Owners of family gardens want the lawn kept short without walking behind a machine, and without burying a boundary wire. They need a wire-free robot lawn mower that finds its own way, also beside houses and under trees. It lives outdoors from spring to autumn, is hosed down, and meets roots, toys, pets and feet. The owner sets the cutting height by hand, carries the mower by one hand and changes worn blades at home.

We make garden machinery on our own lines and buy in motors, gears and cells. Tooling can be spread over several years. This is a mid-priced mower, so the cost of each piece and each minute of assembly matters. It must use our existing charging dock.

| Need | Target or limit |
|---|---|
| Volume | 40,000 a year |
| Length, width, height | at most 720 x 580 x 370 mm |
| Mass | at most 18.5 kg |
| Width of cut | at least 280 mm, no uncut strip |
| Height of cut | 30 to 80 mm or more |
| Blade tips to the mower's flank | at least 85 mm |
| Speed on the level | at least 0.5 m/s |
| Slope | 35% |
| Edges and roots | 20 mm |
| Supply | 21.6 V, 90 W mean, 2.1 hours |
| Outlet for attachments | 4 A |
| Protection | IPX6 |
| Push on an obstacle | at most 260 N (IEC 60335-2-107) |
| Blades stopped after stop or lifting | within 2 s |
| Dock head | 125 x 22 mm with round ends, centred 133 mm above ground; two sprung contacts 84 mm apart, standing 15 mm out of its tip; 3 A; infrared beacon; parking error 8 mm sideways, 3 mm in height |

---

**What the brief asks in forces**

At 16.4 kg the mower weighs 161 N. On 35%, with a rolling drag of a tenth of its weight, it needs 161 x (0.33 + 0.094) = 68 N at the tyres. The other cases are the carrying load of 161 N, a 260 N push on the nose, and a hose from any side.

**1. Three points on the ground**

Two driven rear wheels steer by their difference in speed, and one free castor carries the nose. Four wheels would need a suspension to keep both drives loaded on rough lawn; three always stand. The castor is a barrel 106 mm long over its hubs, with a tread 54 mm wide, so that it doesn't cut into soft turf.

**2. Two discs, on two levels**

One disc for 280 mm, with guard room, needs about 315 mm between the castor's sweep and the battery box, where there are about 260. That adds about 55 mm of length and uses nearly the whole limit. Two small discs side by side fit.

In one plane their blade circles must stay apart, and the gap stays uncut. So the right motor stands on a seat 4 mm higher. The discs are 160 mm apart and blade corners reach √(81.5² + 10²) = 82.1 mm, so the circles overlap by 4.2 mm and the cut is 324 mm wide. Between blades of 0.76 mm there are 3.2 mm, or 0.8 if both tip as far as their play allows. The pan's warp and the discs' runout come off that, so clearance isn't shown: these tolerances have still to be added up, and may ask for a higher right seat.

Five blades swing on each disc and fold back from a stone. At 2,800 rpm each pulls 0.00335 kg x 0.0635 m x 293² = 18 N on its screw. Blades are hardened 420 stainless; discs and pan are PA6-GF30. Four 4.5 mm stainless rods under the pan's flanks help to keep feet out there, and slide over humps.

**3. A deck that is set from above and floats**

Height changes a few times a season, so a lift motor isn't worth its cost and seals. The pan hangs on parallel links 140 mm long. ±14.5° gives ±35 mm of height and keeps the pan level in pitch. The lower links are one steel channel, which holds it level in roll.

A knob turns an acetal cam that sets only the lowest place of the links, so humps can lift the deck. Seventy millimetres take 280° of the knob, with a click every 10 mm. A spring carries part of the deck's roughly 28 N, leaving an estimated 5 to 13 N of it.

**4. Drives inside the rear wheels**

Gearmotors inboard would fill the space beside the battery and leave that in the wheels empty. Each hub holds a 0.25 N m motor and a 25:1 planetary reducer. At about 72% efficiency that is 4.5 N m, against 68 x 0.12 / 2 = 4.1 N m on the slope. The peak of 10 N m stays under the reducer's 15. At 48 rpm the 240 mm wheel would run 0.60 m/s; for the bumper's sake the controllers hold it to 0.50 m/s, and to 0.3 m/s downhill.

The stainless axle is fixed and hollow for the cables. Half the mower's weight, 63 mm outside the saddle, bends its 15 mm tube (8.5 mm bore) with 80 x 63 / 297 = 17 MPa. A steel fork on two flats takes the motor's reaction: 10 N m at 17.8 mm gives 560 N on the chassis. A 6002 and a 6807 bearing carry the hub.

**5. The whole front shell is the bumper**

A contact strip feels only where it is laid, and a turning mower also hits with its flanks. The front shell therefore stands on four rubber mounts, each 3.7 N/mm in shear. Two Hall switches report 4 mm of movement, at 59 N. After 15 mm, at 222 N, the skirt meets ribs on the chassis.

**6. Finding the way, and stopping**

Satellite positioning with corrections by radio works under open sky; beside houses and trees a stereo camera takes over. The receiver for the corrections and its aerial aren't in the model yet. The antenna lies under the plastic rear shell, and a wiper clears the camera's window.

The castor's stem drops 6 mm when the nose is lifted, and a Hall switch loses its magnet. A tail lifted alone leaves the castor loaded, so a tilt sensor on the mainboard, which is drawn bare, trips at 25°. It also tells the controllers when the mower runs downhill. Stop button, key, Hall switch and tilt sensor cut the motor supply without the computer, but for a 110 ohm bypass that keeps the motors braking.

**7. One dry room**

Drive board, mainboard and panel board lie between chassis and upper housing, both PC-ABS. A 3 mm foam gasket is squeezed to 2 mm by eleven screws on hard stops. The battery has its own cover, with 2 mm foam in a 1.2 mm gap. A membrane lets the air breathe. Outside lie the potted cameras and antenna, the sealed sensors, motors and servo, the lacquered light boards, the charging contacts and the capped outlet.

The slot in the nose narrows from about 152 x 36 to 145 x 29 mm, which lets the dock's head in with its full parking error. The edge of the castor's mount stands 10 mm ahead of the charging contacts, so the dock's pins need most of their 15 mm. An infrared receiver between the contacts sees the beacon.

**Making, at 40,000 a year**

- Shells, housings, pan, rims and discs: injection moulded, with draft and even walls. The front and rear shells are ASA, for sunlight. Tail, console and camera housing are PC-ABS and the knob is ABS; their life in the sun isn't proven, and calls for UV-stabilised grades or ASA.
- Tyres: TPE moulded over the PP rims.
- Castor bearing seats: bored after moulding, since moulded seats have draft.
- Hub shells, lids and motor cans: die-cast A380, with the bearing and stator seats turned.
- Links, brackets, castor fork and blades: stamped. Pivot holes in the lift's bent channels are drilled in a jig after bending.
- Axles and shafts: turned. Blade and pivot screws: cold headed.
- Bought: motors, reducers, bearings, battery, cameras, rubber mounts.

**Assembly and service**

1. Fit inserts, charging contacts and sensors to the chassis, then the castor.
2. Close the hub drives, lead their cables inward and clamp them under the axle housings.
3. Build deck and lift as one unit and screw it in from above with four M4.
4. Pass the plugs through the 20 x 12 mm slots, close slit grommets round the leads, and fit the boards.
5. Plug in the upper housing while it is held up, then close it. The leads keep enough length for this.
6. Add knob, tail, rear shell and bumper; then battery, wheels and key.

A wheel comes off with four screws from outside, without opening its drive. Blades need one 2.5 mm key.

**Check against the brief**

| Target | Verdict |
|---|---|
| Volume | moulds, dies and lathes suit 40,000 a year; line capacity to be tested |
| Size | met: 648 x 519 x 330 mm |
| Mass | met: 16.4 kg |
| Width of cut | met: 324 mm, no strip |
| Height of cut | met: 20–90 mm left, 24–94 right |
| Tips to flank | met: about 95 mm, with a blade lagging |
| Speed | 0.50 m/s, of the 0.60 that the drives can do, if the impact test allows it |
| Slope | torque not shown: 4.1 of 4.5 N m on a straight climb rests on guessed drag and efficiency, to be measured; if it falls short, the reducer needs a higher ratio; standing still on it missed; grip on wet grass to be tested |
| 20 mm edges | to be tested; the castor needs a push of 1.2 times its load |
| Run time | 194 Wh / 2.1 h = 92 W; mean draw, with the wheel brakes, to be tested |
| Outlet | met: 5 A socket and fuse |
| IPX6 | to be tested |
| 260 N | steady push met: 2 x 10 / 0.12 + 161 x 0.33 = 220 N down 35%; impact at 0.5 m/s, and at 0.3 m/s downhill, to be tested |
| Blade stop | missed when only the tail is lifted, by less than 162 mm on the level and by more on a climb; otherwise to be tested |
| Dock | fit met; charging to be tested |
| Carrying by the tail | to be tested |
| Feet, pets, toys | to be tested with the foot probe of IEC 60335-2-107 at the highest cut; front and rear have no rods, and may need them |
| Finding its way | receiver for the corrections and its aerial still to be added; then to be tested beside houses and under trees |
| Cost | not costed |

Weak spots, of which I accept only the first and the last:

- The two halves of a lane differ by 4 mm in height.
- At 0.6 m/s the 14.2 kg behind the bumper would carry 2.6 J, and the mounts take 1.7 J. Braking would have to take the rest, which wet grass may not allow. So the controllers hold the mower to 0.5 m/s, and to 0.3 m/s downhill. The drives push until the switches report at 4 mm; from there the mounts take (59 + 222) / 2 x 0.011 = 1.55 J. On the level, 14.2 x 0.5² / 2 = 1.78 J leaves 0.23 J, and what the turning wheels and rotors carry, to rolling drag and braking, to be worked out and tested on wet grass; down 35%, 14.2 x 0.3² / 2 + 161 x 0.33 x 0.011 = 1.2 J leaves nothing over. If braking can't take the rest, the mounts need more travel, since the brief asks for 0.5 m/s.
- Lifting only the tail doesn't drop the castor, so its switch misses that. The tilt sensor can't be set much below 25°: a 35% slope is 19°, and a 20 mm root under the rear wheels adds 3°. On the level these wheels are then 398 x sin 25° - 64 x (1 - cos 25°) = 162 mm up, and until then the blades keep turning. On a 35% climb the nose starts 19° up, so the mower must tip through 19 + 25 = 44°, or until its nose meets the ground and frees the castor; the tail then rises further still. A sensor for the load on the rear wheels, or for a hand on the grip, has still to be worked out; the model has neither.
- Standing still on a slope is missed. Stopped on 20°, the mower creeps at an estimated 4 cm/s. It could roll off a terrace or against someone, so both wheel drives need a brake that holds without current, which the model doesn't have. On each rotor it must hold at least 161 x 0.34 x 0.12 / 2 / 25 = 0.13 N m; its type, its current and the room for it in the hubs have still to be worked out.
- A 40 mm kerb would need a push of 3.4 times the castor's load, so kerbs are out.

Please don't release the mower for sale until the brakes and the lifting of the tail are settled, and both are tested, as well as the guarding of feet and the impact at 0.5 m/s and at 0.3 m/s downhill.

design.py (build123d, millimetres) builds the pieces and their assembly, and ends with product, the parts list, where each made piece names the folder of its shop programs. Its other words: bodies: what moves as one, the first standing still; joins: how the copies of a body hold; joints: a tree, each at 0 in the pose drawn; stops: copies that meet at the end of a range; loops: pins that close a linkage; couples: gears, screws, belts and cables; followers: pushed along until they touch; rolls: how it runs on the floor; springs: their two ends; cables: drawn only; order: each copy with the way it comes from, and how far; show: about six seconds of the product at work; along: threaded on before the wire is fixed; bends: pressed aside as the other moves; yearly: how many are made in a year; spec: the ratings, loads, sizes and flows of such a product; drives: what moves each axis; unit: two parts of one bought reducer or screw. Part 1 of 4:

FILE: design.py
"""Wire-free robot lawn mower with two floating cutting discs. The nose points to -y; the origin lies on the floor under the rear axle."""

import functools
import math

from build123d import *


DRAFT, WALL = 1, 3
PILOT, BOSS, CLEAR = 3.5, 8.8, 4.6  # for 4.2 mm screws for plastics
SMALL_PILOT, SMALL_BOSS, SMALL_CLEAR = 2.4, 6.2, 3.3  # for 2.9 mm screws for plastics
INSERT_HOLE, SMALL_INSERT_HOLE, MAGNET_HOLE, BOARD_THICK, BOARD_CORNER = 5, 4, 6.1, 1.6, 3
CABLE_SLOT, BREATHER_HOLE = (20, 12), 12  # the slot passes the largest plug, 16 x 8

# Front shell: plan of its skirt, crown of its spine, and control net of its left flank from the crease down
SKIRT_Z, SKIRT_DRAFT, SKIRT_WALL, SHELL_WALL = 68, 0.7, 3.8, 3.3
NOSE_Y, NOSE_R, NOSE_ANGLE = -527, 360, 22
SKIRT = [(260, 28), (80, 38.8), 156, (78, 59.2), 98]  # on from the nose: arcs (radius, angle) and straights
SPINE = [(-533, 140, -506, 140), (-524, 170, -497, 166), (-503, 195, -477, 189), (-462, 219, -444, 213), (-405, 248, -395, 240), (-335, 273, -332, 263), (-250, 291, -250, 280), (-150, 302, -150, 289), (-30, 305, -30, 291)]  # y and z in the middle, and at the edge
SPINE_HALF = 140
FLANK = [
    [(52, -512, 211), (72, -533, 193), (95, -544, 187), (80, -524, 158), (71, -529, 131), (86, -550, 115), (98, -548, 94)],
    [(74, -471, 244), (101, -484, 209), (128, -494, 190), (133, -493, 160), (146, -499, 129), (165, -489, 97), (164, -490, 48)],
    [(75, -432, 264), (97, -429, 216), (132, -445, 191), (170, -467, 173), (215, -467, 159), (264, -432, 147), (296, -434, 104)],
    [(77, -396, 292), (109, -393, 248), (154, -410, 222), (198, -432, 199), (233, -428, 182), (283, -405, 181), (347, -423, 147)],
    [(75, -339, 305), (119, -340, 267), (171, -345, 245), (210, -349, 219), (212, -344, 182), (214, -345, 149), (261, -372, 91)],
    [(73, -263, 309), (114, -264, 265), (169, -255, 252), (220, -242, 245), (229, -237, 211), (217, -245, 153), (235, -261, 69)],
    [(82, -197, 324), (107, -197, 269), (145, -186, 252), (205, -176, 257), (261, -178, 244), (303, -183, 208), (323, -175, 141)],
    [(87, -145, 341), (104, -149, 284), (111, -153, 246), (139, -159, 227), (206, -170, 211), (290, -169, 204), (321, -140, 181)],
    [(78, -90, 341), (102, -96, 299), (103, -111, 254), (93, -125, 209), (119, -132, 175), (177, -126, 165), (195, -98, 160)],
    [(71, -28, 332), (86, -24, 301), (119, -31, 281), (125, -35, 253), (120, -29, 221), (128, -26, 193), (144, -27, 164)],
]
CREASE_R = 5
SLOT_HALF, SLOT_FRONT, SLOT_R, SLOT_BEVEL = 67, -440, 28, (15, 5)  # the console stands in this slot; width and depth of the bevel round its front
SHELL_REAR = [(-54, 310), (-104, 213)]  # y, z of its rear edge
ARCH = [(146, 217, 25), (168, 202, 20), (176, 120, 50), (218, 78, 40), (252, 60)]  # x, z of the opening behind the cheeks
BUMPER_POSTS = [(141, -438), (220, -218)]
BUFFER, BUFFER_Z, BUFFER_SEAT = (20, 30, 2, 7, 10), 135, 26.5  # rubber mounts: diameter, height, plates, tapped depth, stud; 3.7 N/mm each in shear
POST_Z, POST_D = BUFFER_Z + BUFFER[1], 10
BUMPER_TRAVEL, BUMPER_SWING = 15, 1  # mm and degrees; once the switches report, the mounts take 1.55 J, of the 1.78 J behind the shell at 0.5 m/s
BUMPER_STOP = (116, 120)  # x and top of the ribs that the skirt meets
HALL, HALL_REACH = (8, 4), 13  # Hall switches: wide and thick; from the screw to the element
BUMPER_SENSOR = (170, -398, POST_Z - 7)  # its screw; 51 mT at rest, under 22 mT when the shell has moved 4 mm any way
BUMPER_MAGNET = (BUMPER_SENSOR[0], BUMPER_SENSOR[1] + HALL_REACH, POST_Z)

# Status light, in its own plane on the flank
LIGHT = Plane((170, -299, 223), x_dir=(0, 0.985, 0.17), z_dir=(0.6, -0.136, 0.788))
LIGHT_WINDOW = [(-55, 10, 1), (-45, -10, 5), (42, -10, 6), (61, 17, 1)]
LIGHT_RECESS = [(-92, 23, 1), (-66, -22, 10), (50, -25, 12), (94, 33, 1)]
LIGHT_DEPTH, LENS_SIZE, LENS_AT, LENS_SCREWS = 9, (84, 11), (2.5, 2), 48
BEZEL_BACK, LIGHT_BOARD_Z, LIGHT_BOARD, LIGHT_PLUG = -SHELL_WALL - 1.8, -17, (108, 16), 26

# Nose fascia, corner pads and side strips
FASCIA = [(76, 91, 4), (88, 81, 5), (226, 81, 60), (266, 86), (266, 141), (236, 126, 60), (160, 124, 50), (130, 138, 30), (111, 157, 3), (60, 161, 200)]  # x, z
FASCIA_END = [(-570, 60), (-418, 60), (-398, 86, 15), (-384, 122, 4), (-374, 128), (-374, 180), (-570, 180)]  # y, z
FASCIA_IN, FASCIA_OUT = 1.3, -0.9  # its faces, measured inward from the skirt
DOCK_Z, DOCK_SIZE, DOCK_END = 133, (152, 36), -494
SCOOP, SCOOP_DEPTH = [(100, 99, 20), (109, 178)], 4.5
NOSE_OPENING = (107, 97, 156)  # half width, lower and upper edge
HOOKS, HOOK_WIDE = [(0, 93.6), (98, 88), (-98, 88), (200, 103), (-200, 103)], 12  # x, z
PAD = Plane((195, -462, 0), x_dir=(0.74, 0.672, 0), z_dir=(0.672, -0.74, 0))
PAD_OUTLINE, PAD_THICK = [(-87, 85, 6), (70, 84, 60), (86, 87, 10), (96, 128, 4), (66, 122, 150), (-78, 121, 7)], 3.5
STRIP, STRIP_SIZE = Plane((255.2, -304, 143), x_dir=(0.02, 0.99, 0.13), z_dir=(0.99, -0.02, 0)), (126, 11, 4.4)

# Rear shell and tail
SEAM_Y, SEAM_Z, SEAM_ANGLE = -89, 214, 7.5  # the rear shell's lower edge
REAR_PLAN, REAR_LEAN = [(141.5, -150), (79.5, 123, 14)], 13
REAR_CROWN = [(-162, 298), (2, 311), (128, 277)]  # y, z of its top's control points
REAR_FRONT, REAR_STEP = [(-89, 214), (-30, 304)], 16  # y, z of its front edge, where it steps down under the front shell
REAR_SCREWS, REAR_TOWERS = (76, -71, 279.5), (30, 76, 262)
SOCKET, SOCKET_HOLE = (-58, -5, 299), 16.3
TAIL_PLAN, TAIL_FLOOR = [(93, 45.5), (74.7, 118, 9)], [(68, 140), (106, 181), (120, 196)]
TAIL_WALL, TAIL_TABS, TAIL_FEET = 2.6, (60, 33.5, 235), (73, 60)
GRIP_HALF, GRIP_Y, GRIP_Z, GRIP_SCREWS = 57, (97, 117), 207, (42, 107)
HAND_FRONT, HAND_ROOF = 63.5, [(40, 191), (101, 270)]  # y of the recess's wall; y, z of its roof: 30 or more round the bar

# Chassis
DECK_Z, HOOD_Z, AXLE_Z = 140, 82, 120
DECK_PLAN = [(118, -474, 60), (178, -446, 100), (234, -368, 90), (237, -206, 60), (192, -152), (152, -118, 20), (143, -76), (139, -44, 10), (122, -26, 10), (114, 44, 5), (98, 50, 6)]
BRACE, BRACE_POCKET = [(192, -156), (192, -112), (141, -76), (148, -120)], [(188.8, -148.6, 1), (188.8, -113.6, 1), (144.9, -82.6, 1), (152.4, -117.7, 20)]
MOTOR_BUMP, TUNNEL, BATTERY_HUMP = (120, -286, -198, 186), (45, -290, -71, 214), (68, -53, 31, 180)  # half width, from y, to y, top
BOX, BOX_Z = (82, -74, 50), 112  # battery box: half width, from y, to y; its rim
BOX_PLAN = [(x, y, 12) for x, y in ((-BOX[0], BOX[1]), (BOX[0], BOX[1]), (BOX[0], BOX[2] - 1), (-BOX[0], BOX[2] - 1))]
COVER_GASKET, COVER_GAP = (2, 0.2, 4.4), 1.2  # foam sheet; its edges, in from the box's; the gap that the cover's stops leave it
COVER_SCREWS = [(x, y) for y in (-60, 37) for x in (-69, 0, 69)]
SEAL_DEEP = 0.78  # seats of the screws' 1 mm O-rings
BATTERY, BATTERY_Z, BATTERY_Y = (128, 76, 72), 102, sum(BATTERY_HUMP[1:3]) / 2
AXLE_SCREWS, AXLE_END, AXLE_FLATS = (133, 28), 120, (124, 130.6, 11.5)  # the flats: from x, to x, across
PLATE_THICK, PLATE_R = 6.35, (16, 19.7)  # the torque plate: its radius above and below the shoulders
AXLE_RIBS, AXLE_GUSSETS = (-36, -18, 18, 36), (-18, 18)  # y of the ribs under and on the deck that take the wheels' moment
AXLE_FINS = [(99, 36), (117, 31), (134, 31)]  # on the axle housing: x and half width
WHEEL_SLOT, CUTTER_SLOT, SENSOR_SLOT, OUTER_SLOT, BATTERY_SLOT = (90.5, 0), (62, -100), (104, -312), (140, -345), (50, -61.5)  # for leads through the deck
DECK_SLOTS = [*[(s * x, y, DECK_Z, 90 * s) for x, y in (WHEEL_SLOT, CUTTER_SLOT) for s in (1, -1)], *[(s * SENSOR_SLOT[0], SENSOR_SLOT[1], DECK_Z, 90) for s in (1, -1)], (*BATTERY_SLOT, DECK_Z, 0)]  # x, y, z and turn
LEAD_D = {"wheel": 2.6, "Hall": 2, "cutter": 4.5, "dock": 2, "beacon": 2, "bumper": 2, "light": 2.4, "battery": 5.5, "thermistor": 2.4, "vision": 3.5, "antenna": 1.8, "sweeper": 4}
LEAD_AT = {"wheel": -1.3, "Hall": 1.3, "cutter": 0, "dock": -4.2, "beacon": -1.4, "bumper": 1.4, "light": 4.2, "battery": 0, "thermistor": 4.5, "vision": 0, "antenna": 4, "sweeper": -2.5}  # along their slots
BATTERY_PLUG = (17, BATTERY_SLOT[1], 117)  # under the cover
CONTACT_X, CONTACT_Y, CONTACT_THICK = 42, -465, 0.61  # behind the nose's slot
DOCK_EYE, DOCK_EYE_SIZE = (25, -468), (40, 9, 7.5)  # the infrared receiver between the contacts: its screws, its case
DRIVE_BOARD, DRIVE_BOARD_AT, DRIVE_BOARD_HOLES = (176, 92), (0, -340, 153), (82, 40)
DRIVE_PLUGS = {"battery": (-10, 39), "thermistor": (1, 11), "dock": (30.5, 22), "main": (0, -28), "sweeper": (-29.5, 39.5), "lift": (-14, -39.5), "beacon": (14, -39.5)}
SIDE_PLUGS = {"cutter": (57, 39.5), "wheel": (57, -39.5), "Hall": (83, -22), "bumper": (83, -6), "light": (83, 7)}  # on its left half
MAINBOARD, MAINBOARD_AT, MAINBOARD_HOLES = (110, 100), (0, -228, 227), (36, 44)
MAIN_PLUGS = {"drive": (14, -42), "vision": (-18, -42), "panel": (19, 42), "antenna": (-26, 30)}

# Upper housing with the console
HOUSING_Z, HOUSING_ROOF, HOUSING_GASKET = 142, 205, (3, 0, 3.4)  # the gasket: foam sheet; its edges, in from the housing's
HOUSING_PLAN = [(58, -452, 24), (134.5, -310, 50), (134.5, -114, 50), (94.7, 44.5, 8)]
HOUSING_EARS, EAR_Z = [(0, -461), *[(s * x, y) for x, y in ((103, -388), (143, -286), (143, -165), (128, -54), (105, 40)) for s in (1, -1)]], 150
RIDGE, RIDGE_TOP = (82, -444, -40), [(-450, 210), (-293, 264), (-110, 276), (-30, 276)]  # half width, from y, to y; y, z of its top
CONSOLE, CONSOLE_TOP = (55.5, -293, -49), [(-300, 299), (-180, 307, 1500), (-40, 307)]
PANEL, PANEL_Z = [(22, -253, 5), (30, -241, 5), (46, -241, 6), (48, -156, 8), (33, -139, 8)], 302
SIDE_MOUNT, SIDE_MOUNT_SIZE = Plane((105, -5, 0), x_dir=(-0.25, 1, 0), z_dir=(1, 0.25, 0)), (46, 19, 219)  # width, how far it stands out, top
ROOF_SLOTS, BREATHER = [(0, -360, 245, 0), (-28.5, -27.5, 224, 0)], (108, -240, HOUSING_ROOF)
ANTENNA, ANTENNA_SCREWS = (0, 4, 238), 34
KEYS, KEY_Y, LAMPS, LAMP_Y = (-31.5, -10.5, 10.5, 31.5), -229, (-15, -5, 5, 15), -246
RAIN_PINS, RAIN_Z = [(4.5, -273), (-4.5, -273)], 298.5
STOP, STOP_Z, STOP_TRAVEL = [(18, -206, 4), (38, -169, 6), (28, -151, 6)], (306, 317.5), 4
STOP_STEMS, STOP_STEM, STOP_GUIDE = (20, -176), (10.4, 313), (278, 310)  # their diameter and top; foot and top of their guides: friction takes half of a push on the cap's very edge
STOP_SEAT, STOP_FLOOR = (0, STOP_STEMS[1], PANEL_Z), 2  # of the spring; under the screws in the stems
STOP_MAGNETS = (6, STOP_STEMS[1], 284.4)  # under the panel board: 80 mT at its Hall switches, and 19 mT when pressed
KEY_SIZE, KEY_AT = (24, 9, 19.5), (0, -202, 295)  # its magnet gives 14 mT at the Hall switch
PANEL_BOARD, PANEL_BOARD_AT, PANEL_BOARD_HOLES = (92, 108), (0, -212, 289), [(40, 46), (-40, 46), (40, -1), (-40, -1), (32, -48), (-32, -48)]
GUIDE_HOLES = [(s * STOP_STEMS[0], STOP_STEMS[1] - PANEL_BOARD_AT[1], 17.5) for s in (1, -1)]  # in that board: u, v and diameter
PANEL_PLUGS = {"main": (24, 18), "rain": (16, -47)}
KNOB_Y, KNOB_Z, KNOB_D, KNOB_RIBS = -97, (310.5, 317, 327, 330), 48, 36  # floor, grip's lower and upper edge, top
SCALE_RING = (26, 38.5, 0.4)  # radii and depth of the recess round the knob
DETENT_R, DETENT_STEP, DETENT_FLOOR, KNOB_LUG = 13, 40, 294, (17.2, 20, 24)  # one step is 10 mm of cut; the lug's radii and angle

# Camera module
CAMERA_FRONT, CAMERA_HALF, CAMERA_TOP = -418, 53, (285, 297)  # its top at the front and at the rear
LENS_X, LENS_Z, WINDOW_SIZE = 35, 269, (101, 29, 1.5)  # the window with its tape, and the room round it
WINDOW_TAPE, WINDOW_PLAY = (0.5, 3), 0.25  # the tape's thickness and width; the glass's edges, in from that size
WIPER_Z, WIPER_LONG = 245, 52
WIPER_BLADE, WIPER_RISE = (12, WIPER_LONG - 2), 2.2  # its ends; the arm's underside above its hub
WIPER_LIP = [(2, 0), (-2, 0), (-2, -0.6), (-0.4, -0.8), (-0.3, -3.7), (0.3, -3.7), (0.4, -0.8), (2, -0.6)]  # the lip is 0.5 too tall, and folds over under 0.8 N
CAMERA_VENT = (-327, 286.5, 3.5)  # y, z and diameter, in each side
CAMERA_CREASE, CAMERA_STEP = [(-412, 246), (-320, 273), (-309, 288), (-280, 289)], 0.6  # y, z of the step along its sides
CAMERA_SCREWS = [(36, -330), (-36, -330), (36, -386), (-36, -386)]
SERVO_SCREWS, STEREO_SCREWS, HOOD_PEGS = (8.6, -19.2), 16, (24, -378)

# Rear wheels and their hub drives; along the axle, measured from the mower's middle
WHEEL_R, TREAD_R, RIM_R, TYRE, LUGS = 120, 113, 108, (199, 253), 18
RING_R, CAP_R, COVER_Z, COVER_FOOT = (90, 102), 35, 253.3, 245
HUB_NOSE, HUB_FLANGE, HUB_BOLTS = 166, (234, 238, 242), (44, 4)  # the flanges' faces; radius and number of the lid's screws, and of the rim's between them
FLANGE_R, HUB_PILOT, HUB_BOSS_Z = 49.2, (33.5, 0.02, 2.5), 229  # the lid's spigot: radius of its bore, play, length
HUB_BEARING_Z, CAN, STATOR_Z, REDUCER_Z, NOSE_BEARING_Z = 175, (187, 225), 204, 217.5, 237
ROTOR_BEARINGS_Z, CAN_SCREWS_Z, HUB_RATIO = (203, 208), 221, 25
OUTPUT_D, OUTPUT_Z, OUTPUT_BOLTS = 30, (244.6, 247.6), (10, 6)  # the reducer's flange; the lid's web on it; radius and number of their screws
WAVE = (15.2, 22, 0.25, 0.9)  # wave washer that preloads the hub's bearings: bore, outside, sheet, fitted height
RIM_BEAD, SNAP = 0.9, 0.7  # how far the rim's bead stands in, and how far it catches the cover

# Front wheel
SWIVEL_Y, TRAIL, CASTOR_R, CASTOR_HALF, CASTOR_TREAD, CASTOR_BOLT_R = -418, 20, 56, 53, 27, 34
FORK_HALF, FORK_THICK, FORK_Z, FORK_CROWN = 60.2, 4.76, 115, 22  # inside half width, sheet, crown's underside and half length
FORK_LEG = [(22, 100, 20), (34, 62, 20), (32, 43, 8), (6, 43, 10), (-22, 35, 4), (-25, 46, 3), (-33, 49, 3), (-34, 59, 3), (-42, 63, 3), (-43, 73, 3), (-52, 82, 5), (-48, 92, 6), (-22, 100, 5)]  # y from the swivel, z
MOUNT_Z, SWIVEL_BEARINGS, MOUNT_SCREWS = 125, (126, 152), [(76, -2), (-76, -2), (50, -28), (-50, -28)]
CASTOR_DROP, STEM_TOP, DOME_Z = 6, 170, 177  # the stem slides down in its bearings when the mower is lifted
LIFT_SENSOR = (0, SWIVEL_Y - HALL_REACH, DOME_Z)  # its screw; 45 mT from the stem's magnet on the ground, 9 mT when lifted

# Cutting deck, as set for a cut of 70 mm
CUT_Z, CUT_RANGE = 70, (20, 90)
DISC_Y, DISC_R, BLADES, DISC_BOLT_R = -243, 67.5, 5, 14
DISC_X, BLADE_R = 80, 57.5
DISC_RISE, MOTOR_SEAT_R, SEAT_SLOPE = (0, 4), 36, 30  # left and right: the right motor stands on a raised seat, so that its blades pass over the left's
BLADE, BLADE_HOLES = (36, 20, 0.76), (12, 5.6)  # length, width, sheet; pitch and size of its holes
DISC_TOP, PAN_TOP, PAN_THICK, RECESS_R, MOTOR_BOLT_R = CUT_Z + 12, CUT_Z + 31, 4, 89, 26
CUTTERS = [(x, DISC_Y, PAN_TOP + rise) for x, rise in zip((DISC_X, -DISC_X), DISC_RISE)]  # the middle of each motor's face
PAN_Z = CUT_Z - 5  # the guard's rim lies below blades, screws and discs
PAN_RIM = [(88, -429), (140, -426, 60), (196, -392, 60), (219, -335, 80), (219, -210, 90), (142, -124, 30), (128, -81, 20)]
PAN_MOUTH = [(135, -396, 70), (204, -335, 85), (204, -212, 90), (110, -120, 50), (100, -81, 3)]
PAN_ROOF = [(125, -378, 60), (177, -325, 70), (177, -218, 80), (104, -146, 30), (92, -128, 10)]
PAN_WALL = [(0, 0, 0), (0.28, 0.3, 0), (0.56, 0.6, 0), (0.84, 0.86, 0.5), (1, 1, 5)]  # share of the way from mouth to roof, of the height, and more inset
RODS, ROD_D, ROD_Z, ROD_LEG = [(139, -394, -130), (165, -377, -157)], 4.5, PAN_Z - 7, 25  # x, from y, to y
ROD_ENDS, ROD_BOSS_Z = [(s * x, y) for x, *ends in RODS for s in (1, -1) for y in ends], PAN_Z + 15

# Lift: parallel links under a frame, whose lowest place the knob's cam sets
LINK_Y, LINK_Z, LINK_LONG, LINK_WIDE, LINK_THICK, FOLLOWER_ARM = -82, (166, 136), 140, 13, 3.04, 33
CHEEK_X, PIVOT_D, PIVOT_LONG, CHEEK_HOLE, CLINCH_HOLE = 26, 6, 4.1, 4.2, 5.4
LINK_X = CHEEK_X + LINK_THICK + (PIVOT_LONG - LINK_THICK) / 2  # in the middle of the shoulder, whose play takes up the bent channels' widths
LINK_RISE = CUT_Z - sum(CUT_RANGE) / 2
LINK_ANGLE = math.degrees(math.asin(LINK_RISE / LINK_LONG))
DECK_PIN_Y = LINK_Y - math.sqrt(LINK_LONG**2 - LINK_RISE**2)
PIVOTS = [(LINK_Y, z) for z in LINK_Z] + [(DECK_PIN_Y, z + LINK_RISE) for z in LINK_Z]
FRAME_Z, FRAME_Y, FRAME_SCREWS = TUNNEL[3] - WALL, (-140, -76), [(x, y) for x in (12, -12) for y in (-84, -126)]
FRAME_CHEEK = [(-76, 128, 5), (-90, 128, 5), (-92, 186, 6), (-140, 186, 5)]
BRACKET_Y, BRACKET_Z, BRACKET_SCREWS = (-254, -196), PAN_TOP + 10, [(x, y) for x in (15, -15) for y in (-234, -206)]
BRACKET_CHEEK = [(-196, 136, 8), (-212, 154, 10), (-213, 190, 6), (-230, 190, 6), (-231, 145, 10), (-254, 128, 6)]
ARM_WEB, ARM_Z = (20, 105), -LINK_WIDE / 2 - 2 - 2 * LINK_THICK  # the lower links are one channel, which holds the deck level: its web along the arm, and under the pivots
ARM_DRAIN = (0, sum(ARM_WEB) / 2, 8)
SPRING_PINS = [(-131, 194), (-244, 128)]
CAM_R, CAM_Z, FOLLOWER_R, SHAFT_D, SHAFT_FLAT = 18, 144, 5, 8, 3
KNOB_TURN = DETENT_STEP / 10  # degrees a mm of cut
LINK_SWING = math.degrees(math.asin((CUT_RANGE[1] - CUT_RANGE[0]) / 2 / LINK_LONG))  # to either side of level
CAM_RATIO = LINK_SWING * 2 / (CUT_RANGE[1] - CUT_RANGE[0]) / KNOB_TURN  # degrees of the links for one of the knob
BLADE_BEVEL, ROD_BEND = 15, PAN_Z - ROD_Z  # the bend starts at the pan, and keeps the rod from sliding up
BLADE_SCREW, PIVOT_SCREW, SCREW_HEAD = (4.8, 1.2, 6), (PIVOT_D - 0.04, PIVOT_LONG, 9), (9, 2.8, 2.5, 1.8)  # shoulder's diameter and length, length of M4; head's diameter and height, socket's size and depth
SHOULDER = BLADE_SCREW[1]
LINK_HOLES, SPRING_PIN_HOLE, FORK_HOLES = (PIVOT_D + 0.1, 4.2), 3.97, (10, 5)
CONTACT = (24, 5, 10, 13, 2.3)  # wide, tab behind and ahead of the screw, drop of the face, bend radius

# Turned pieces, as (radius, z)
COLLAR_Z = HUB_BEARING_Z + 9 + WAVE[3]
HUB_AXLE = [(0, AXLE_END), (7, AXLE_END), (7.47, AXLE_END + 0.5), (7.47, HUB_NOSE - 2), (7.49, HUB_NOSE - 1.5), (7.49, COLLAR_Z), (9.4, COLLAR_Z), (9.4, CAN[0]), (7.015, CAN[0]), (7.015, CAN[0] + 6.5), (6.75, CAN[0] + 7), (6.75, 202), (5.2, 202), (5.2, ROTOR_BEARINGS_Z[0]), (3.985, ROTOR_BEARINGS_Z[0]), (3.985, 213), (3.5, 213.5), (0, 213.5)]  # the can's seat is knurled; the inner rings slide on
ROTOR_SHAFT = [(12.6, STATOR_Z - 2), (12.985, STATOR_Z - 1.6), (12.985, STATOR_Z + 10), (14.2, STATOR_Z + 10), (14.2, 217), (3.98, 217), (3.98, 226.5), (3.5, 227)]
CASTOR_AXLE = [(11.112 / 2, CASTOR_HALF - 7), (4.004, CASTOR_HALF - 7), (4.004, FORK_HALF - 0.4), (3.6, FORK_HALF)]
CASTOR_STEM = [(4.5, FORK_Z), (4.95, FORK_Z + 0.5), (4.95, FORK_Z + FORK_THICK), (7.4, FORK_Z + FORK_THICK), (7.4, SWIVEL_BEARINGS[0]), (4.975, SWIVEL_BEARINGS[0]), (4.975, STEM_TOP - 0.5), (4.5, STEM_TOP)]
CLIP_GROOVE = (4, SWIVEL_BEARINGS[1] + 8 + CASTOR_DROP, 1.1)  # radius, lower flank and width, for DIN 6799 8
FOLLOWER = [(3, LINK_X), (2.14, LINK_X), (2.14, LINK_X + LINK_THICK), (1.7, LINK_X + LINK_THICK + 0.4)]
SHAFT_ENDS, SHAFT_FLAT_LONG, SHAFT_PLAY, SHAFT_SEAL = (CAM_Z + 3, 319.5), 9, 0.03, (10.4, 1.9)
END_THREAD = (9, 11.8)  # M4 in a shaft's end: depth of the thread, and of the drill's point
AXLE_BORE = (8.5, 201, 6.5, 197)  # the cable's way: diameter and the drill's point; the cross hole's diameter and place
ROTOR_BORE = [(8.3, STATOR_Z - 2), (7.995, STATOR_Z - 1.7), (7.995, ROTOR_BEARINGS_Z[1] + 5), (6.5, ROTOR_BEARINGS_Z[1] + 5), (6.5, 214.5)]
SHELL_BORE = [(16.3, HUB_BEARING_Z + 9.5), (15.994, HUB_BEARING_Z + 9.2), (15.994, HUB_BEARING_Z), (13.3, HUB_BEARING_Z), (13, HUB_BEARING_Z - 0.3), (13, HUB_NOSE)]
SHELL_FACE = [(FLANGE_R, HUB_FLANGE[1]), (HUB_PILOT[0] + 0.3, HUB_FLANGE[1]), (HUB_PILOT[0], HUB_FLANGE[1] - 0.3), (HUB_PILOT[0], HUB_FLANGE[1] - HUB_PILOT[2] - 0.5)]
LID_BORE = [(23.8, NOSE_BEARING_Z - 0.3), (23.494, NOSE_BEARING_Z), (23.494, NOSE_BEARING_Z + 7)]
LID_SPIGOT = [(HUB_PILOT[0] - HUB_PILOT[1] - r, HUB_FLANGE[1] - z) for r, z in ((0.4, HUB_PILOT[2]), (0, HUB_PILOT[2] - 0.4), (0, 0))]
CAN_R, CAN_SEATS, CAST_STOCK = 29, (7, 25.03), 0.5
SEAT_GRIP, SEAT_STOCK = 0.044, 0.3  # bearing seats in plastics: interference, and what the moulding has for boring

# Coil springs: outer diameter, wire, fitted length
BALL_D, DIMPLE = 5, (2.1, 1.7)  # the knob's dimples: radius and depth
BALL_Z = KNOB_Z[0] + DIMPLE[1] - BALL_D / 2 * math.hypot(*DIMPLE) / DIMPLE[0]
SPRINGS = {"stop": (12, 0.9, STOP_Z[1] - 2.2 - PANEL_Z), "detent": (5, 0.7, BALL_Z - DETENT_FLOOR - 1.74), "relief": (16, 1.5, math.dist(*SPRING_PINS) - 4)}

# Bought parts
BEARINGS = {"6002": (15, 20.4, 32, 9), "6807": (35, 38.8, 47, 7), "688": (8, 10.6, 16, 5), "608": (8, 12.5, 22, 7), "6000": (10, 15.1, 26, 8)}  # bore, inner ring, outside, width
STATOR, ROTOR = (50, 35, 8, 4, 18), (33.8, 26, 12, 20)  # outside, bore, stack, end windings, slots; outside, bore, length, poles
CUTTER_MOTOR, CUTTER_FLANGE = (62, 52), (38, 9)  # diameter and height
SERVO, SERVO_EARS, SERVO_Y = (-16.7, 6.1, 12.2, -15.9, 6.8), (32.3, 2.5), CAMERA_FRONT + 10  # the case: from x, to x, wide, from z, to z
WIPER_Y, STEREO_Y, VISION_Y, REAR_LENS = CAMERA_FRONT - 1, CAMERA_FRONT + 14, -349, (-343, 9)  # the rear camera's y and diameter


# ---------------------------------------------------------------- sketches and features
ADD, CUT, KEEP = Mode.ADD, Mode.SUBTRACT, Mode.INTERSECT
SIDES = (1, -1)
FRONT = Plane.XZ  # u = x, v = z, its normal points to the nose
SIDE = Plane.YZ  # u = y, v = z, its normal points to the left flank


def tan(degrees):
    return math.tan(math.radians(degrees))


def polar(radius, degrees):
    return radius * math.cos(math.radians(degrees)), radius * math.sin(math.radians(degrees))


def ring_of(radius, count, first=0):
    return [polar(radius, first + k * 360 / count) for k in range(count)]


def both(half):
    """Points on one side, and their mirror images across u = 0."""
    return [*half, *[(-p[0], *p[1:]) for p in half[::-1] if p[0]]]


def rect(u0, u1, v0, v1, r=0):
    return [(u0, v0, r), (u1, v0, r), (u1, v1, r), (u0, v1, r)]


def outline(points, z=0, inset=0, on=Plane.XY):
    """A sketch through corners (u, v) or (u, v, radius), z above its plane, with every side moved in by inset."""
    corners = [Vector(p[0], p[1], z) for p in points]
    turn = math.copysign(1, sum(a.cross(b).Z for a, b in zip(corners, corners[1:] + corners[:1])))
    edges, ends = [], []
    for k, p in enumerate(corners):
        a, b = (p - corners[k - 1]).normalized(), (corners[(k + 1) % len(corners)] - p).normalized()
        left = Vector(-a.Y - b.Y, a.X + b.X) / (1 + a.dot(b))
        p, hand = p + left * inset * turn, math.copysign(1, a.cross(b).Z)
        r = max(points[k][2] - inset * hand * turn, 0.3) if len(points[k]) > 2 and points[k][2] else 0
        run = r * abs(a.cross(b).Z) / (1 + a.dot(b))
        ends.append((p - a * run, p + (left - left.normalized()) * r * hand if r else None, p + b * run))
    for (start, middle, end), after in zip(ends, ends[1:] + ends[:1]):
        if middle is not None:
            edges.append(Edge.make_three_point_arc(start, middle, end))
        if (after[0] - end).length > 1e-6:
            edges.append(Edge.make_line(end, after[0]))
    return on * Face(Wire(edges))


def tapered(points, z0, z1, draft=DRAFT, inset=0, on=Plane.XY):
    """Two sketches to loft: the outline at z0, and drawn in by the draft at z1."""
    return [outline(points, z0, inset, on), outline(points, z1, inset + abs(z1 - z0) * tan(draft), on)]


def lofted(sketches, ruled=True):
    return Solid.make_loft([s.outer_wire() for s in sketches], ruled)


def prism(*sizes, **more):
    return lofted(tapered(*sizes, **more))


def post(u, v, d, z0, z1, draft=0.6, on=Plane.XY):
    """A boss or a cored hole: d across at z0, drawn in toward z1."""
    base = Plane(on.from_local_coords((u, v, z0)), on.x_dir, on.z_dir * math.copysign(1, z1 - z0))
    if not draft:
        return Solid.make_cylinder(d / 2, abs(z1 - z0), base)
    return Solid.make_cone(d / 2, d / 2 - abs(z1 - z0) * tan(draft), abs(z1 - z0), base)


def rib(a, b, thick, z0, z1, draft=0.6, on=Plane.XY):
    """A rib from a to b, thick at its root z0."""
    way = (Vector(b) - Vector(a)).normalized() * thick / 2
    corners = [(p[0] + s * way.Y, p[1] - s * way.X) for p, s in ((a, 1), (b, 1), (b, -1), (a, -1))]
    return prism(corners, z0, z1, draft, on=on)


def profile(points):
    """A sketch of (radius, z) to revolve about the z axis."""
    return outline(points, on=Plane.XZ)


def turned(points, at=(0, 0, 0)):
    return Pos(*at) * Solid.revolve(profile(points), 360, Axis.Z)


def block(x0, x1, y0, y1, z0, z1):
    return Solid.make_box(abs(x1 - x0), abs(y1 - y0), abs(z1 - z0), Plane((min(x0, x1), min(y0, y1), min(z0, z1))))


def paired(*shapes):
    """The shapes of the left side, and their mirror images on the right."""
    return [*shapes, *[s.mirror(Plane.YZ) for s in shapes]]


def around(count, *shapes, first=0):
    return [s.rotate(Axis.Z, first + k * 360 / count) for k in range(count) for s in shapes]


def beneath(face, wall):
    """The face that lies one wall under a smooth face."""
    if not wall:
        return face
    up = math.copysign(1, face.normal_at(0.5, 0.5).Z)
    steps = [k / 16 for k in range(17)]
    return Face.make_surface_from_array_of_points([[face.position_at(u, v) - face.normal_at(u, v) * wall * up for v in steps] for u in steps], 0.03, None, 3, 5)


def above(face):
    return Solid.extrude(face, (0, 0, 300))


def under(line, half=300):
    """All that lies under a line of (y, z)."""
    return Solid.extrude(outline([(line[0][0], -50), *line, (line[-1][0], -50)], -half, on=SIDE), (2 * half, 0, 0))


def over(line, half=300):
    return Solid.extrude(outline([(line[0][0], 400), *line, (line[-1][0], 400)], -half, on=SIDE), (2 * half, 0, 0))


def raised(line, by):
    return [(p[0], p[1] + by, *p[2:]) for p in line]


def level_of(line, y):
    """The height of a line of (y, z) at y."""
    a, b = next((a, b) for a, b in zip(line, line[1:]) if y <= b[0] or b is line[-1])
    return a[1] + (b[1] - a[1]) * (y - a[0]) / (b[0] - a[0])


def corners(x, y):
    return [(x, y), (-x, y), (-x, -y), (x, -y)]


def stadium(long, wide, u=0, v=0):
    return rect(u - long / 2, u + long / 2, v - wide / 2, v + wide / 2, wide / 2 - 0.2)


def slot_outline(x, y, turn, out=0):
    """A slot for leads, along x or (turn 90) along y; out: grown all round."""
    long, wide = (size + 2 * out for size in CABLE_SLOT)
    u, v = (wide / 2, long / 2) if turn else (long / 2, wide / 2)
    return rect(x - u, x + u, y - v, y + v, wide / 2 - 0.2)


def sector(r0, r1, z0, z1, first, last):
    return Solid.revolve(profile(rect(r0, r1, z0, z1)), last - first, Axis.Z).rotate(Axis.Z, first)


def d_shape(d, flat, z0, z1, draft=0):
    """A round with one flat toward +y, of these sizes at z0."""
    return post(0, 0, d, z0, z1, draft) & prism(rect(-d, d, -d, flat), z0, z1, draft)


def channel(half, thick, z, ys, cheek, way):
    """A sheet bent into a U with radii of one thickness: the web's outer face at z, the cheeks (y, z) going up (way 1) or down (way -1)."""
    root = z + way * 2 * thick
    with BuildPart() as sheet:
        u = [(half + thick, root), (half + thick, z, 2 * thick), (-half - thick, z, 2 * thick), (-half - thick, root), (-half, root), (-half, z + way * thick, thick), (half, z + way * thick, thick), (half, root)]
        extrude(outline(u, -ys[0], on=FRONT), ys[1] - ys[0], dir=(0, 1, 0))
        for x in (half, -half - thick):
            extrude(outline([(ys[0], root), (ys[1], root), *cheek], x, on=SIDE), thick, dir=(1, 0, 0))
    return sheet.part


# ---------------------------------------------------------------- front shell and its trim
def skirt_sketch(z, inset):
    centre, heading = Vector(0, NOSE_Y + NOSE_R, z), NOSE_ANGLE
    spot = lambda radius, angle: centre + Vector(polar(radius - inset, angle - 90))
    at = spot(NOSE_R, heading)
    nose, edges = Edge.make_three_point_arc(spot(NOSE_R, -heading), spot(NOSE_R, 0), at), []
    for step in SKIRT:
        if isinstance(step, tuple):
            centre = at + Vector(polar(step[0] - inset, heading + 90))
            edges.append(Edge.make_three_point_arc(at, spot(step[0], heading + step[1] / 2), spot(step[0], heading + step[1])))
            heading += step[1]
        else:
            edges.append(Edge.make_line(at, at + Vector(polar(step, heading))))
        at = edges[-1].position_at(1)
    end = Vector(at.X, -46, z)
    edges.append(Edge.make_line(at, end))
    return Face(Wire([nose, *edges, Edge.make_line(end, (-end.X, end.Y, z)), *[e.mirror(Plane.YZ) for e in edges[::-1]]]))


@functools.cache
def skirt(inset, z0=SKIRT_Z, z1=320):
    """All that lies inside the skirt, moved in by inset at its lower edge."""
    return lofted([skirt_sketch(z, inset + (z - SKIRT_Z) * tan(SKIRT_DRAFT)) for z in (z0, z1)])


@functools.cache
def spine(wall=0):
    across = [(k / 2) for k in range(-2, 3)]
    rows = [[Vector(SPINE_HALF * t, y + (edge_y - y) * t * t, z + (edge_z - z) * t * t) for t in across] for y, z, edge_y, edge_z in SPINE]
    return beneath(Face.make_surface_from_array_of_points(rows, 0.6, None, 3, 5), wall)


@functools.cache
def hull(wall=0):
    """The front shell's outer body, or the room one wall inside it."""
    with BuildPart() as body:
        add(skirt(wall * SKIRT_WALL / SHELL_WALL, z0=SKIRT_Z - wall))
        add(paired(above(beneath(Face.make_bezier_surface(FLANK), wall))), mode=CUT)
        add(above(spine(wall)), mode=CUT)
    return body.part


def height_on(face, x, y):
    return face.find_intersection_points(Axis((x, y, 0), (0, 0, 1)))[0][0].Z


def nose_y(x, z, inset):
    """Where the skirt, moved in by inset, lies at x and z."""
    return min(at.Y for at, _ in skirt(inset).find_intersection_points(Axis((x, -600, z), (0, 1, 0))))


@functools.cache
def slot(sunk=0):
    """The console's slot with the bevel round it; sunk: the same, as the room under the shell sees it."""
    bend = [(SLOT_HALF - SLOT_R + u, SLOT_FRONT + SLOT_R + v, a) for a in (-90, -60, -30, 0) for u, v in [polar(SLOT_R, a)]]
    half = [(0, SLOT_FRONT - 1, -90), (20, SLOT_FRONT - 0.7, -90), *bend, *[(SLOT_HALF, y, 0) for y in (-394, -364, -320, -265, -205, -145, -90, -36)]]
    rim = [(-x, y, 180 - a) for x, y, a in half[:0:-1]] + half
    runs = [sum(math.dist(a[:2], b[:2]) for a, b in zip(rim[:k], rim[1:])) for k in range(len(rim))]

    def loop(out, lift=0, level=None):
        spots = [(x + polar(out, a)[0], y + polar(out, a)[1], min(max((-y - 150) / 250, 0.3), 1)) for x, y, a in rim]
        spots = [(x, y, level or height_on(spine(), x, y) + lift * share - sunk) for x, y, share in spots]
        return Wire([Edge.make_spline(spots, parameters=runs), Edge.make_line(spots[-1], spots[0])])

    wide, deep = SLOT_BEVEL
    lip = -3 if sunk else 0
    return Solid.make_loft([loop(lip - 3, level=170), loop(lip, -deep), loop(1.5 * wide, deep / 2), loop(1.5 * wide + 3, level=330)], True)


def light_recess(sunk=0):
    return lofted([outline(LIGHT_WINDOW, -sunk, -0.75 * sunk, LIGHT), outline(LIGHT_RECESS, LIGHT_DEPTH - sunk, -sunk / 2, LIGHT), outline(LIGHT_RECESS, 16, -3 - sunk, LIGHT)])

@functools.cache
def front_shell_blank():
    """The front shell as cavity and core form it, without what the slides form."""
    mx, my, mz = BUMPER_MAGNET
    with BuildPart() as posts:
        add([post(*p, POST_D, POST_Z, 220, -0.6) for p in BUMPER_POSTS])
        add([rib((u, v - 15), (u, v + 15), 1.8, POST_Z + 1, 220, -0.5) for u, v in BUMPER_POSTS])  # gussets for a collision
        add([rib((u - 12, v), (u + 12, v), 1.8, POST_Z + 1, 220, -0.5) for u, v in BUMPER_POSTS])
        add(post(mx, my, 8.8, mz, 220, -0.5))
    with BuildPart() as room:
        add(hull(SHELL_WALL))
        add([slot(SHELL_WALL), *paired(light_recess(SHELL_WALL), *posts.solids())], mode=CUT)
    with BuildPart() as shell:
        add(hull())
        fillet([e for e in shell.edges() if e.center().Z > 100 and e.center().Y < -105], CREASE_R)
        add([slot(), *paired(light_recess())], mode=CUT)
        add(room.part, mode=CUT)
        extrude(outline([*SHELL_REAR, (-20, SHELL_REAR[1][1]), (-20, SHELL_REAR[0][1])], on=SIDE), 150, both=True, mode=CUT)
        extrude(outline(both([*ARCH, (ARCH[-1][0], 50)]), 20, on=FRONT), 210, dir=(0, -1, 0), mode=CUT)
        window = lofted([outline(LIGHT_WINDOW, 0, 1 + d, LIGHT).translate((0, 0, z)) for z, d in ((2, 0), (-6, 0.4))])
        inserts = [post(*p, INSERT_HOLE - 0.04, POST_Z, POST_Z + 6, 0) for p in BUMPER_POSTS]
        cores = [post(*p, 4.6, POST_Z + 6, 230, 0.5) for p in BUMPER_POSTS] + [post(mx, my, 5.4, mz + 3, 230, 0.5)]
        roof = above(beneath(Face.make_bezier_surface(FLANK), SHELL_WALL - 0.8))
        add(paired(window, post(mx, my, MAGNET_HOLE, mz, mz + 3, 0), *inserts, *[core - roof for core in cores]), mode=CUT)
    return shell.part


@functools.cache
def fascia_zone(gap=0):
    """Where the fascia lies, seen from ahead and from the side."""
    with BuildPart() as zone:
        loft(tapered(both(FASCIA), 350, 560, -0.6, 1.4 - gap, FRONT), ruled=True)
        extrude(outline(FASCIA_END, 0, -gap, SIDE), 300, both=True, mode=KEEP)
    return zone.part


def at_hook(x, z, points, more=0):
    """A body across a hook; its points are (behind the skirt's inner face, above the hook's middle)."""
    sides = (x - HOOK_WIDE / 2 - more, x + HOOK_WIDE / 2 + more)
    return lofted([outline([(nose_y(side, z, SKIRT_WALL) + u, z + v) for u, v, *_ in points], side, on=SIDE) for side in sides])


@functools.cache
def nose_slide():
    """The fascia's bed, the opening for the dock and the slots for the hooks."""
    half, low, high = NOSE_OPENING
    with BuildPart() as slide:
        add(fascia_zone(0.2))
        add(skirt(FASCIA_IN), mode=CUT)
        loft(tapered(rect(-half, half, low, high, 16), 500, 535, -DRAFT, on=FRONT), ruled=True)
        add([at_hook(x, z, rect(-6, 1.5, -0.8, 1.4), 0.4) for x, z in HOOKS])
    return slide.part


def strip_slide():
    """The bevelled bed of the left strip."""
    u, v = STRIP_SIZE[0] / 2, STRIP_SIZE[1] / 2
    bed = [(-u - 1, -v - 1, 2), (u + 2, -v - 1, 2), (u + 10, v + 1, 1), (-u - 1, v + 1, 2)]
    return lofted([outline(bed, z, inset, STRIP) for z, inset in ((0, 0), (2.5, -2.5), (40, -3.5))])


def make_front_shell():
    with BuildPart() as shell:
        add(front_shell_blank())
        add([nose_slide(), *paired(strip_slide())], mode=CUT)
    return shell.part


def nose_cone(inset_low, inset_high):
    """What lies behind a face that follows the nose, inset under it at the scoop's lower and upper end."""
    return turned([(0, 90), (NOSE_R - inset_low, 90), (NOSE_R - inset_high, 180), (0, 180)], (0, NOSE_Y + NOSE_R, 0))


def hook_slides():
    return [at_hook(x, z, [(-2.95, -0.7), (0.1, -0.7), (0.1, -45), (-2.95, -45)], 0.5) for x, z in HOOKS]


@functools.cache
def fascia_blank():
    half, low, high = NOSE_OPENING
    floor = (FASCIA_OUT + SCOOP_DEPTH + 1, FASCIA_OUT - 0.4)
    dock = stadium(*DOCK_SIZE, 0, DOCK_Z)
    with BuildPart() as scoop:
        loft(tapered(both(SCOOP), 500, 535, -8, 2.5, FRONT), ruled=True)
        add(nose_cone(*floor), mode=CUT)
    with BuildPart() as backing:
        loft(tapered(rect(-half, half, low, high, 16), 530, 495, inset=0.1, on=FRONT), ruled=True)
        add(skirt(0.2), mode=KEEP)
        add(nose_cone(floor[0] + 2.3, floor[1] + 2.8), mode=CUT)
    with BuildPart() as tunnel:
        loft(tapered(dock, 528, -DOCK_END, 7, -3.2, FRONT), ruled=True)
        add(nose_cone(floor[0] + 1, floor[1] + 1), mode=KEEP)
    with BuildPart() as fascia:
        add(skirt(FASCIA_OUT, z1=190))
        add(skirt(FASCIA_IN), mode=CUT)
        add(fascia_zone(), mode=KEEP)
        add([backing.part, tunnel.part])
        add([at_hook(x, z, [(-4, 0.7), (3.5, 0.7), (3.5, -0.2), (1, -1.3), (-1.5, -1.3), (-2.1, -0.7), (-4, -0.7)]) for x, z in HOOKS])
        add(scoop.part, mode=CUT)
        loft(tapered(dock, 535, -DOCK_END - 1, 7, -1.8, FRONT), ruled=True, mode=CUT)
    return fascia.part


def make_nose_fascia():
    with BuildPart() as fascia:
        add(fascia_blank())
        add(hook_slides(), mode=CUT)
    return fascia.part


@functools.cache
def make_left_pad():
    """In its own frame: z is the pull, and points out of the corner."""
    with BuildPart() as pad:
        loft(tapered(PAD_OUTLINE, -40, 20, 0), ruled=True)
        add(PAD.to_local_coords(skirt(FASCIA_OUT - PAD_THICK, z1=190)), mode=KEEP)
        crown = [f for f in pad.faces() if f.normal_at().Z > 0.5]
        fillet([e for f in crown for e in f.edges() if sum(e in g.edges() for g in crown) == 1], 2)
        add(PAD.to_local_coords(skirt(FASCIA_OUT, z1=190)), mode=CUT)
    return pad.part


def make_right_pad():
    with BuildPart() as pad:
        add(make_left_pad().mirror(Plane.YZ))
    return pad.part


def make_side_strip():
    long, wide, high = STRIP_SIZE
    with BuildPart() as strip:
        loft(tapered(rect(-long / 2, long / 2, -wide / 2, wide / 2, 4), 0, high, 3), ruled=True)
        fillet(strip.edges().group_by(Axis.Z)[-1], 2.8)
        extrude(outline([(long / 2 - 22, high + 1), (long / 2 - 19, high - 0.9), (long, high - 0.9), (long, high + 1)], on=FRONT), wide, both=True, mode=CUT)  # flat at the rear end
    return strip.part


@functools.cache
def make_left_bezel():
    with BuildPart() as bezel:
        loft(tapered(LIGHT_WINDOW, BEZEL_BACK, -SHELL_WALL, 2, -2.4), ruled=True)
        loft(tapered(stadium(*LENS_SIZE, *LENS_AT), -SHELL_WALL, BEZEL_BACK, 0, -0.15), ruled=True, mode=CUT)
    return bezel.part


def make_right_bezel():
    with BuildPart() as bezel:
        add(make_left_bezel().mirror(Plane.YZ))
    return bezel.part


def make_light_lens():
    long, wide = LENS_SIZE
    with BuildPart() as lens:
        loft(tapered(rect(-LENS_SCREWS - 4.5, LENS_SCREWS + 4.5, -7.5, 7.5, 3), BEZEL_BACK - 1.8, BEZEL_BACK, 2), ruled=True)
        loft(tapered(stadium(long, wide), BEZEL_BACK, 0, 2), ruled=True)
        fillet(lens.edges().group_by(Axis.Z)[-1], 3)
        for k in range(-12, 13):  # flutes that spread the light
            extrude(outline([(3 * k - 1, 0.5), (3 * k, -0.5), (3 * k + 1, 0.5)], on=FRONT), wide, both=True, mode=CUT)
        loft(tapered(stadium(long, wide), BEZEL_BACK - 1.8, -2, 8, 1.8), ruled=True, mode=CUT)
        add([post(s * LENS_SCREWS, 0, SMALL_BOSS, BEZEL_BACK - 1.8, LIGHT_BOARD_Z + BOARD_THICK) for s in SIDES])
        add([post(s * LENS_SCREWS, 0, SMALL_PILOT, LIGHT_BOARD_Z + BOARD_THICK, BEZEL_BACK - 1.3) for s in SIDES], mode=CUT)
    return lens.part


# ---------------------------------------------------------------- rear shell and tail
def seam(lift=0):
    return [(y, SEAM_Z + lift + (y - SEAM_Y) * tan(SEAM_ANGLE)) for y in (-160, 140)]


@functools.cache
def rear_body(inset, edge_r):
    crown = Face.make_bezier_surface([[(x, y, z - drop - inset) for x, drop in ((-140, 9), (0, -9), (140, 9))] for y, z in REAR_CROWN])
    with BuildPart() as body:
        loft(tapered(both(REAR_PLAN), SEAM_Z - 10, 320, REAR_LEAN, inset - 10 * tan(REAR_LEAN)), ruled=True)
        add(above(crown), mode=CUT)
        if inset >= REAR_STEP:
            add(block(-150, 150, 0, 150, 200, 330), mode=CUT)
        top = body.faces().sort_by(Axis.Z)[-1]
        fillet([e for e in top.edges() if abs(e.center().X) > 20 or e.center().Y > 20], edge_r)
    return body.part


def ahead_of_rear_shell(shift):
    (y0, z0), (y1, z1) = REAR_FRONT
    lean = (y1 - y0) / (z1 - z0)
    return over([(y0 + shift + (z - z0) * lean, z) for z in (150, 330)])


def make_rear_shell():
    wall, (sx, sy, sz), (tx, ty, tz) = 2.8, REAR_SCREWS, REAR_TOWERS
    with BuildPart() as room:
        add(rear_body(wall, 2))
        add(ahead_of_rear_shell(3.3), mode=CUT)
        add(rear_body(REAR_STEP + wall, 2))
        add([*paired(post(tx, ty, BOSS, tz, 300, -0.6), post(sx, sy, 11, sz, 288, -1)), post(*SOCKET[:2], 27, SOCKET[2] - WALL, 300, -1)], mode=CUT)
    with BuildPart() as shell:
        add(rear_body(0, 4.5))
        add(ahead_of_rear_shell(0), mode=CUT)
        add([rear_body(REAR_STEP, 4.5), post(*SOCKET[:2], 28, SOCKET[2], SOCKET[2] - 5, -10) & rear_body(wall, 2).translate((0, 0, 8))])
        add(room.part, mode=CUT)
        add([under(seam()), ahead_of_rear_shell(-36), block(-150, 150, -160, -98, 200, 320)], mode=CUT)
        add(ahead_of_rear_shell(-0.5) & prism(rect(-SLOT_HALF - 2, SLOT_HALF + 2, -130, 0), 250, 320, -DRAFT), mode=CUT)
        extrude(outline(both([(60, 230), (51, 256, 5)]), -90, on=FRONT), 40, dir=(0, 1, 0), mode=CUT)  # over the grip
        add(paired(post(tx, ty, PILOT, tz, tz + 21, 0.5), post(sx, sy, CLEAR, sz, sz + 8, 0), post(sx, sy, 9, sz + 2.5, sz + 12, -1)), mode=CUT)
        add([post(*SOCKET[:2], SOCKET_HOLE, SOCKET[2] - WALL, SOCKET[2] + 1, -0.6), post(*SOCKET[:2], 21, SOCKET[2] - WALL, 285, -DRAFT)], mode=CUT)
    return shell.part


def make_tail():
    wall, top, (tx, ty, tz), (px, py, pz), (g0, g1) = TAIL_WALL, 246, REAR_TOWERS, TAIL_TABS, GRIP_Y
    front, tab = TAIL_PLAN[0][1], prism(rect(px - 9, px + 9, py - 8, 60, 3), 225, pz + WALL, 5)

    def tub(inset):
        return prism(both(TAIL_PLAN), top, 130, inset=inset) & over([(40, DECK_Z + inset), *[(y - inset / 2, z + inset) for y, z in TAIL_FLOOR], (130, 210 + inset)])

    def hand_room(out):
        return prism(rect(-GRIP_HALF - 1, GRIP_HALF + 1, HAND_FRONT, 140, 4), 125, 280, inset=-out) & under(raised([*HAND_ROOF, (150, HAND_ROOF[1][1])], 1.5 * out))

    with BuildPart() as room:
        add(tub(wall))
        add([hand_room(wall + 0.5), *paired(post(tx, ty, 15.4, 200, 250))], mode=CUT)
    with BuildPart() as tail:
        add(tub(0))
        add([over(seam()) - paired(tab), prism(rect(-GRIP_HALF - 0.2, GRIP_HALF + 0.2, g0 - 1, 140), GRIP_Z, 260, -0.6)], mode=CUT)
        add(hand_room(wall + 0.5) & prism(rect(-70, 70, 40, g0 - 2), GRIP_Z + 12, tz + 2))  # the recess's roof rises into the rear shell, and ends short of the bar
        add(room.part, mode=CUT)
        add(paired(post(tx, ty, 15.4 - 2 * 30 * tan(0.6), 230, tz)))
        add(hand_room(0), mode=CUT)
        add(paired(tab & block(0, 100, 0, front + 2, pz, top)))
        extrude(outline([(g0, GRIP_Z), (g1 - 1, GRIP_Z), (g1 - 2.7, GRIP_Z + 12, 3), (g0 + 1.7, GRIP_Z + 12, 3)], on=SIDE), GRIP_HALF + 1.2, both=True)  # upper half of the grip
        loft([outline(rect(-GRIP_HALF + 0.9 + d / 8, GRIP_HALF - 0.9 - d / 8, g0 + wall + d, g1 - 1 - wall - d), z) for z, d in ((GRIP_Z, 0), (GRIP_Z + 12 - wall, 1.3))], ruled=True, mode=CUT)
        add(paired(post(*GRIP_SCREWS, BOSS, GRIP_Z + 10, GRIP_Z - 2)))
        holes = [post(tx, ty, 10.4, 195, tz - wall), post(tx, ty, CLEAR, tz - wall, tz, 0), post(px, py, CLEAR, pz, pz + WALL, 0), post(*TAIL_FEET, CLEAR, DECK_Z, DECK_Z + wall, 0), post(*GRIP_SCREWS, PILOT, GRIP_Z - 2, GRIP_Z + 10, 0.5)]
        add(paired(*holes), mode=CUT)
    return tail.part


def make_tail_grip():
    plan, deep = rect(-GRIP_HALF + 0.8, GRIP_HALF - 0.8, GRIP_Y[0], GRIP_Y[1] - 1, 4.5), 10
    with BuildPart() as grip:
        loft(tapered(plan, GRIP_Z, GRIP_Z - deep, 4), ruled=True)
        fillet(grip.edges().group_by(Axis.Z)[0], 3)
        loft(tapered(plan, GRIP_Z, GRIP_Z - deep + 2.4, 4, 2.4), ruled=True, mode=CUT)
        add(paired(post(*GRIP_SCREWS, 11.5, GRIP_Z - deep + 2, GRIP_Z - 2, 2)))
        add(paired(post(*GRIP_SCREWS, 8.8, GRIP_Z - deep, GRIP_Z - 5, 2), post(*GRIP_SCREWS, CLEAR, GRIP_Z - 5, GRIP_Z, 0)), mode=CUT)
    return grip.part


def make_socket_cap():
    with BuildPart() as cap:
        revolve(profile([(7.75, 3), (13.5, 3), (13.4, 4.5), (11, 4.5), (10.5, 15, 2), (0, 15), (0, 12.5), (7.75, 12.5)]), Axis.Z)
        loft(tapered(rect(-4, 4, 9, 17, 2), 3, 5, 2), ruled=True)  # pull tab
    return cap.part


# ---------------------------------------------------------------- chassis
def along_axle(points, half):
    """A profile of (radius, x) revolved about the left axle: its upper (half 1) or lower (half -1) half."""
    return Solid.revolve(outline([(x, half * r) for r, x in points], AXLE_Z), 180, Axis((0, 0, AXLE_Z), (1, 0, 0)))


def saddle(radius, start, half):
    """One half of the tube that holds a hub's axle: its outside, and the pockets between its ribs with the axle's bed."""
    inner, bed, (f0, f1, _) = radius - WALL, 7.5, AXLE_FLATS
    collar = [(radius, 149.5), (29, 150), (29, 153), (24, 153.3), (24, 159), (29, 159.3), (29, 162.5), (0, 163)]
    body = along_axle([(0, start), (radius, start + 0.4), *collar], half)
    slot_ = [(inner, f0 - 3.3), (bed, f0 - 3), (bed, f0 - 0.25), (inner, f0), (inner, f1), (bed, f1 + 0.25), (bed, f1 + 3), (inner, f1 + 3.3)]  # holds the torque plate
    pockets = [*slot_, (inner, 143), (bed, 143.3), (bed, 145.7), (inner, 146), (21, 154), (21, 159.5), (bed, 159.9), (bed, 165), (0, 165)]
    room = along_axle([(0, start + (WALL if half < 0 else -1)), (inner, start + (WALL + 0.4 if half < 0 else -1)), *pockets], half)
    return body, room


def housing_plan():
    return both(HOUSING_PLAN)


def sensor_tower(inset):
    x, y, top = BUMPER_SENSOR
    return prism(rect(x - 8, x + 8, y - 8, y + HALL_REACH + 7, 5), DECK_Z - WALL - bool(inset), top - inset, inset=0.8 * inset)


def bumper_stop():
    """A rib on the chassis's front; its edge follows the skirt."""
    x, top = BUMPER_STOP
    sides = lambda z: [x + s * (WALL / 2 - (z - HOOD_Z) * tan(0.6) + 0.3) for s in SIDES]
    return lofted([outline([*[(u, nose_y(u, z, SKIRT_WALL) + BUMPER_TRAVEL) for u in sides(z)], *[(u, -460) for u in sides(z)[::-1]]], z) for z in (HOOD_Z, top)])


def axle_ribs():
    """They tie the left axle's saddle to the battery box under the deck, and to the hump on it."""
    below, hump = DECK_Z - WALL, BATTERY_HUMP[0]
    ribs = [rib((BOX[0] - 2, y), (140, y), 2.6, below + 1, AXLE_Z) & prism(both(DECK_PLAN), HOOD_Z, DECK_Z, inset=1.5) for y in AXLE_RIBS]
    slope = Solid.extrude(outline([(60, 130), (60, 177), (hump, 177), (106, DECK_Z + 1), (106, 130)], -50, on=FRONT), (0, -100, 0))
    gussets = [rib((hump - 2, y), (110, y), 2.8, DECK_Z - 1, 178) & slope & prism(housing_plan(), DECK_Z - 1, 180, inset=WALL + 1.4) for y in AXLE_GUSSETS]
    return [*ribs, *gussets, rib((107, BOX[1] + 1.5), (107, AXLE_RIBS[0]), 2.4, below + 1, AXLE_Z + 2)]
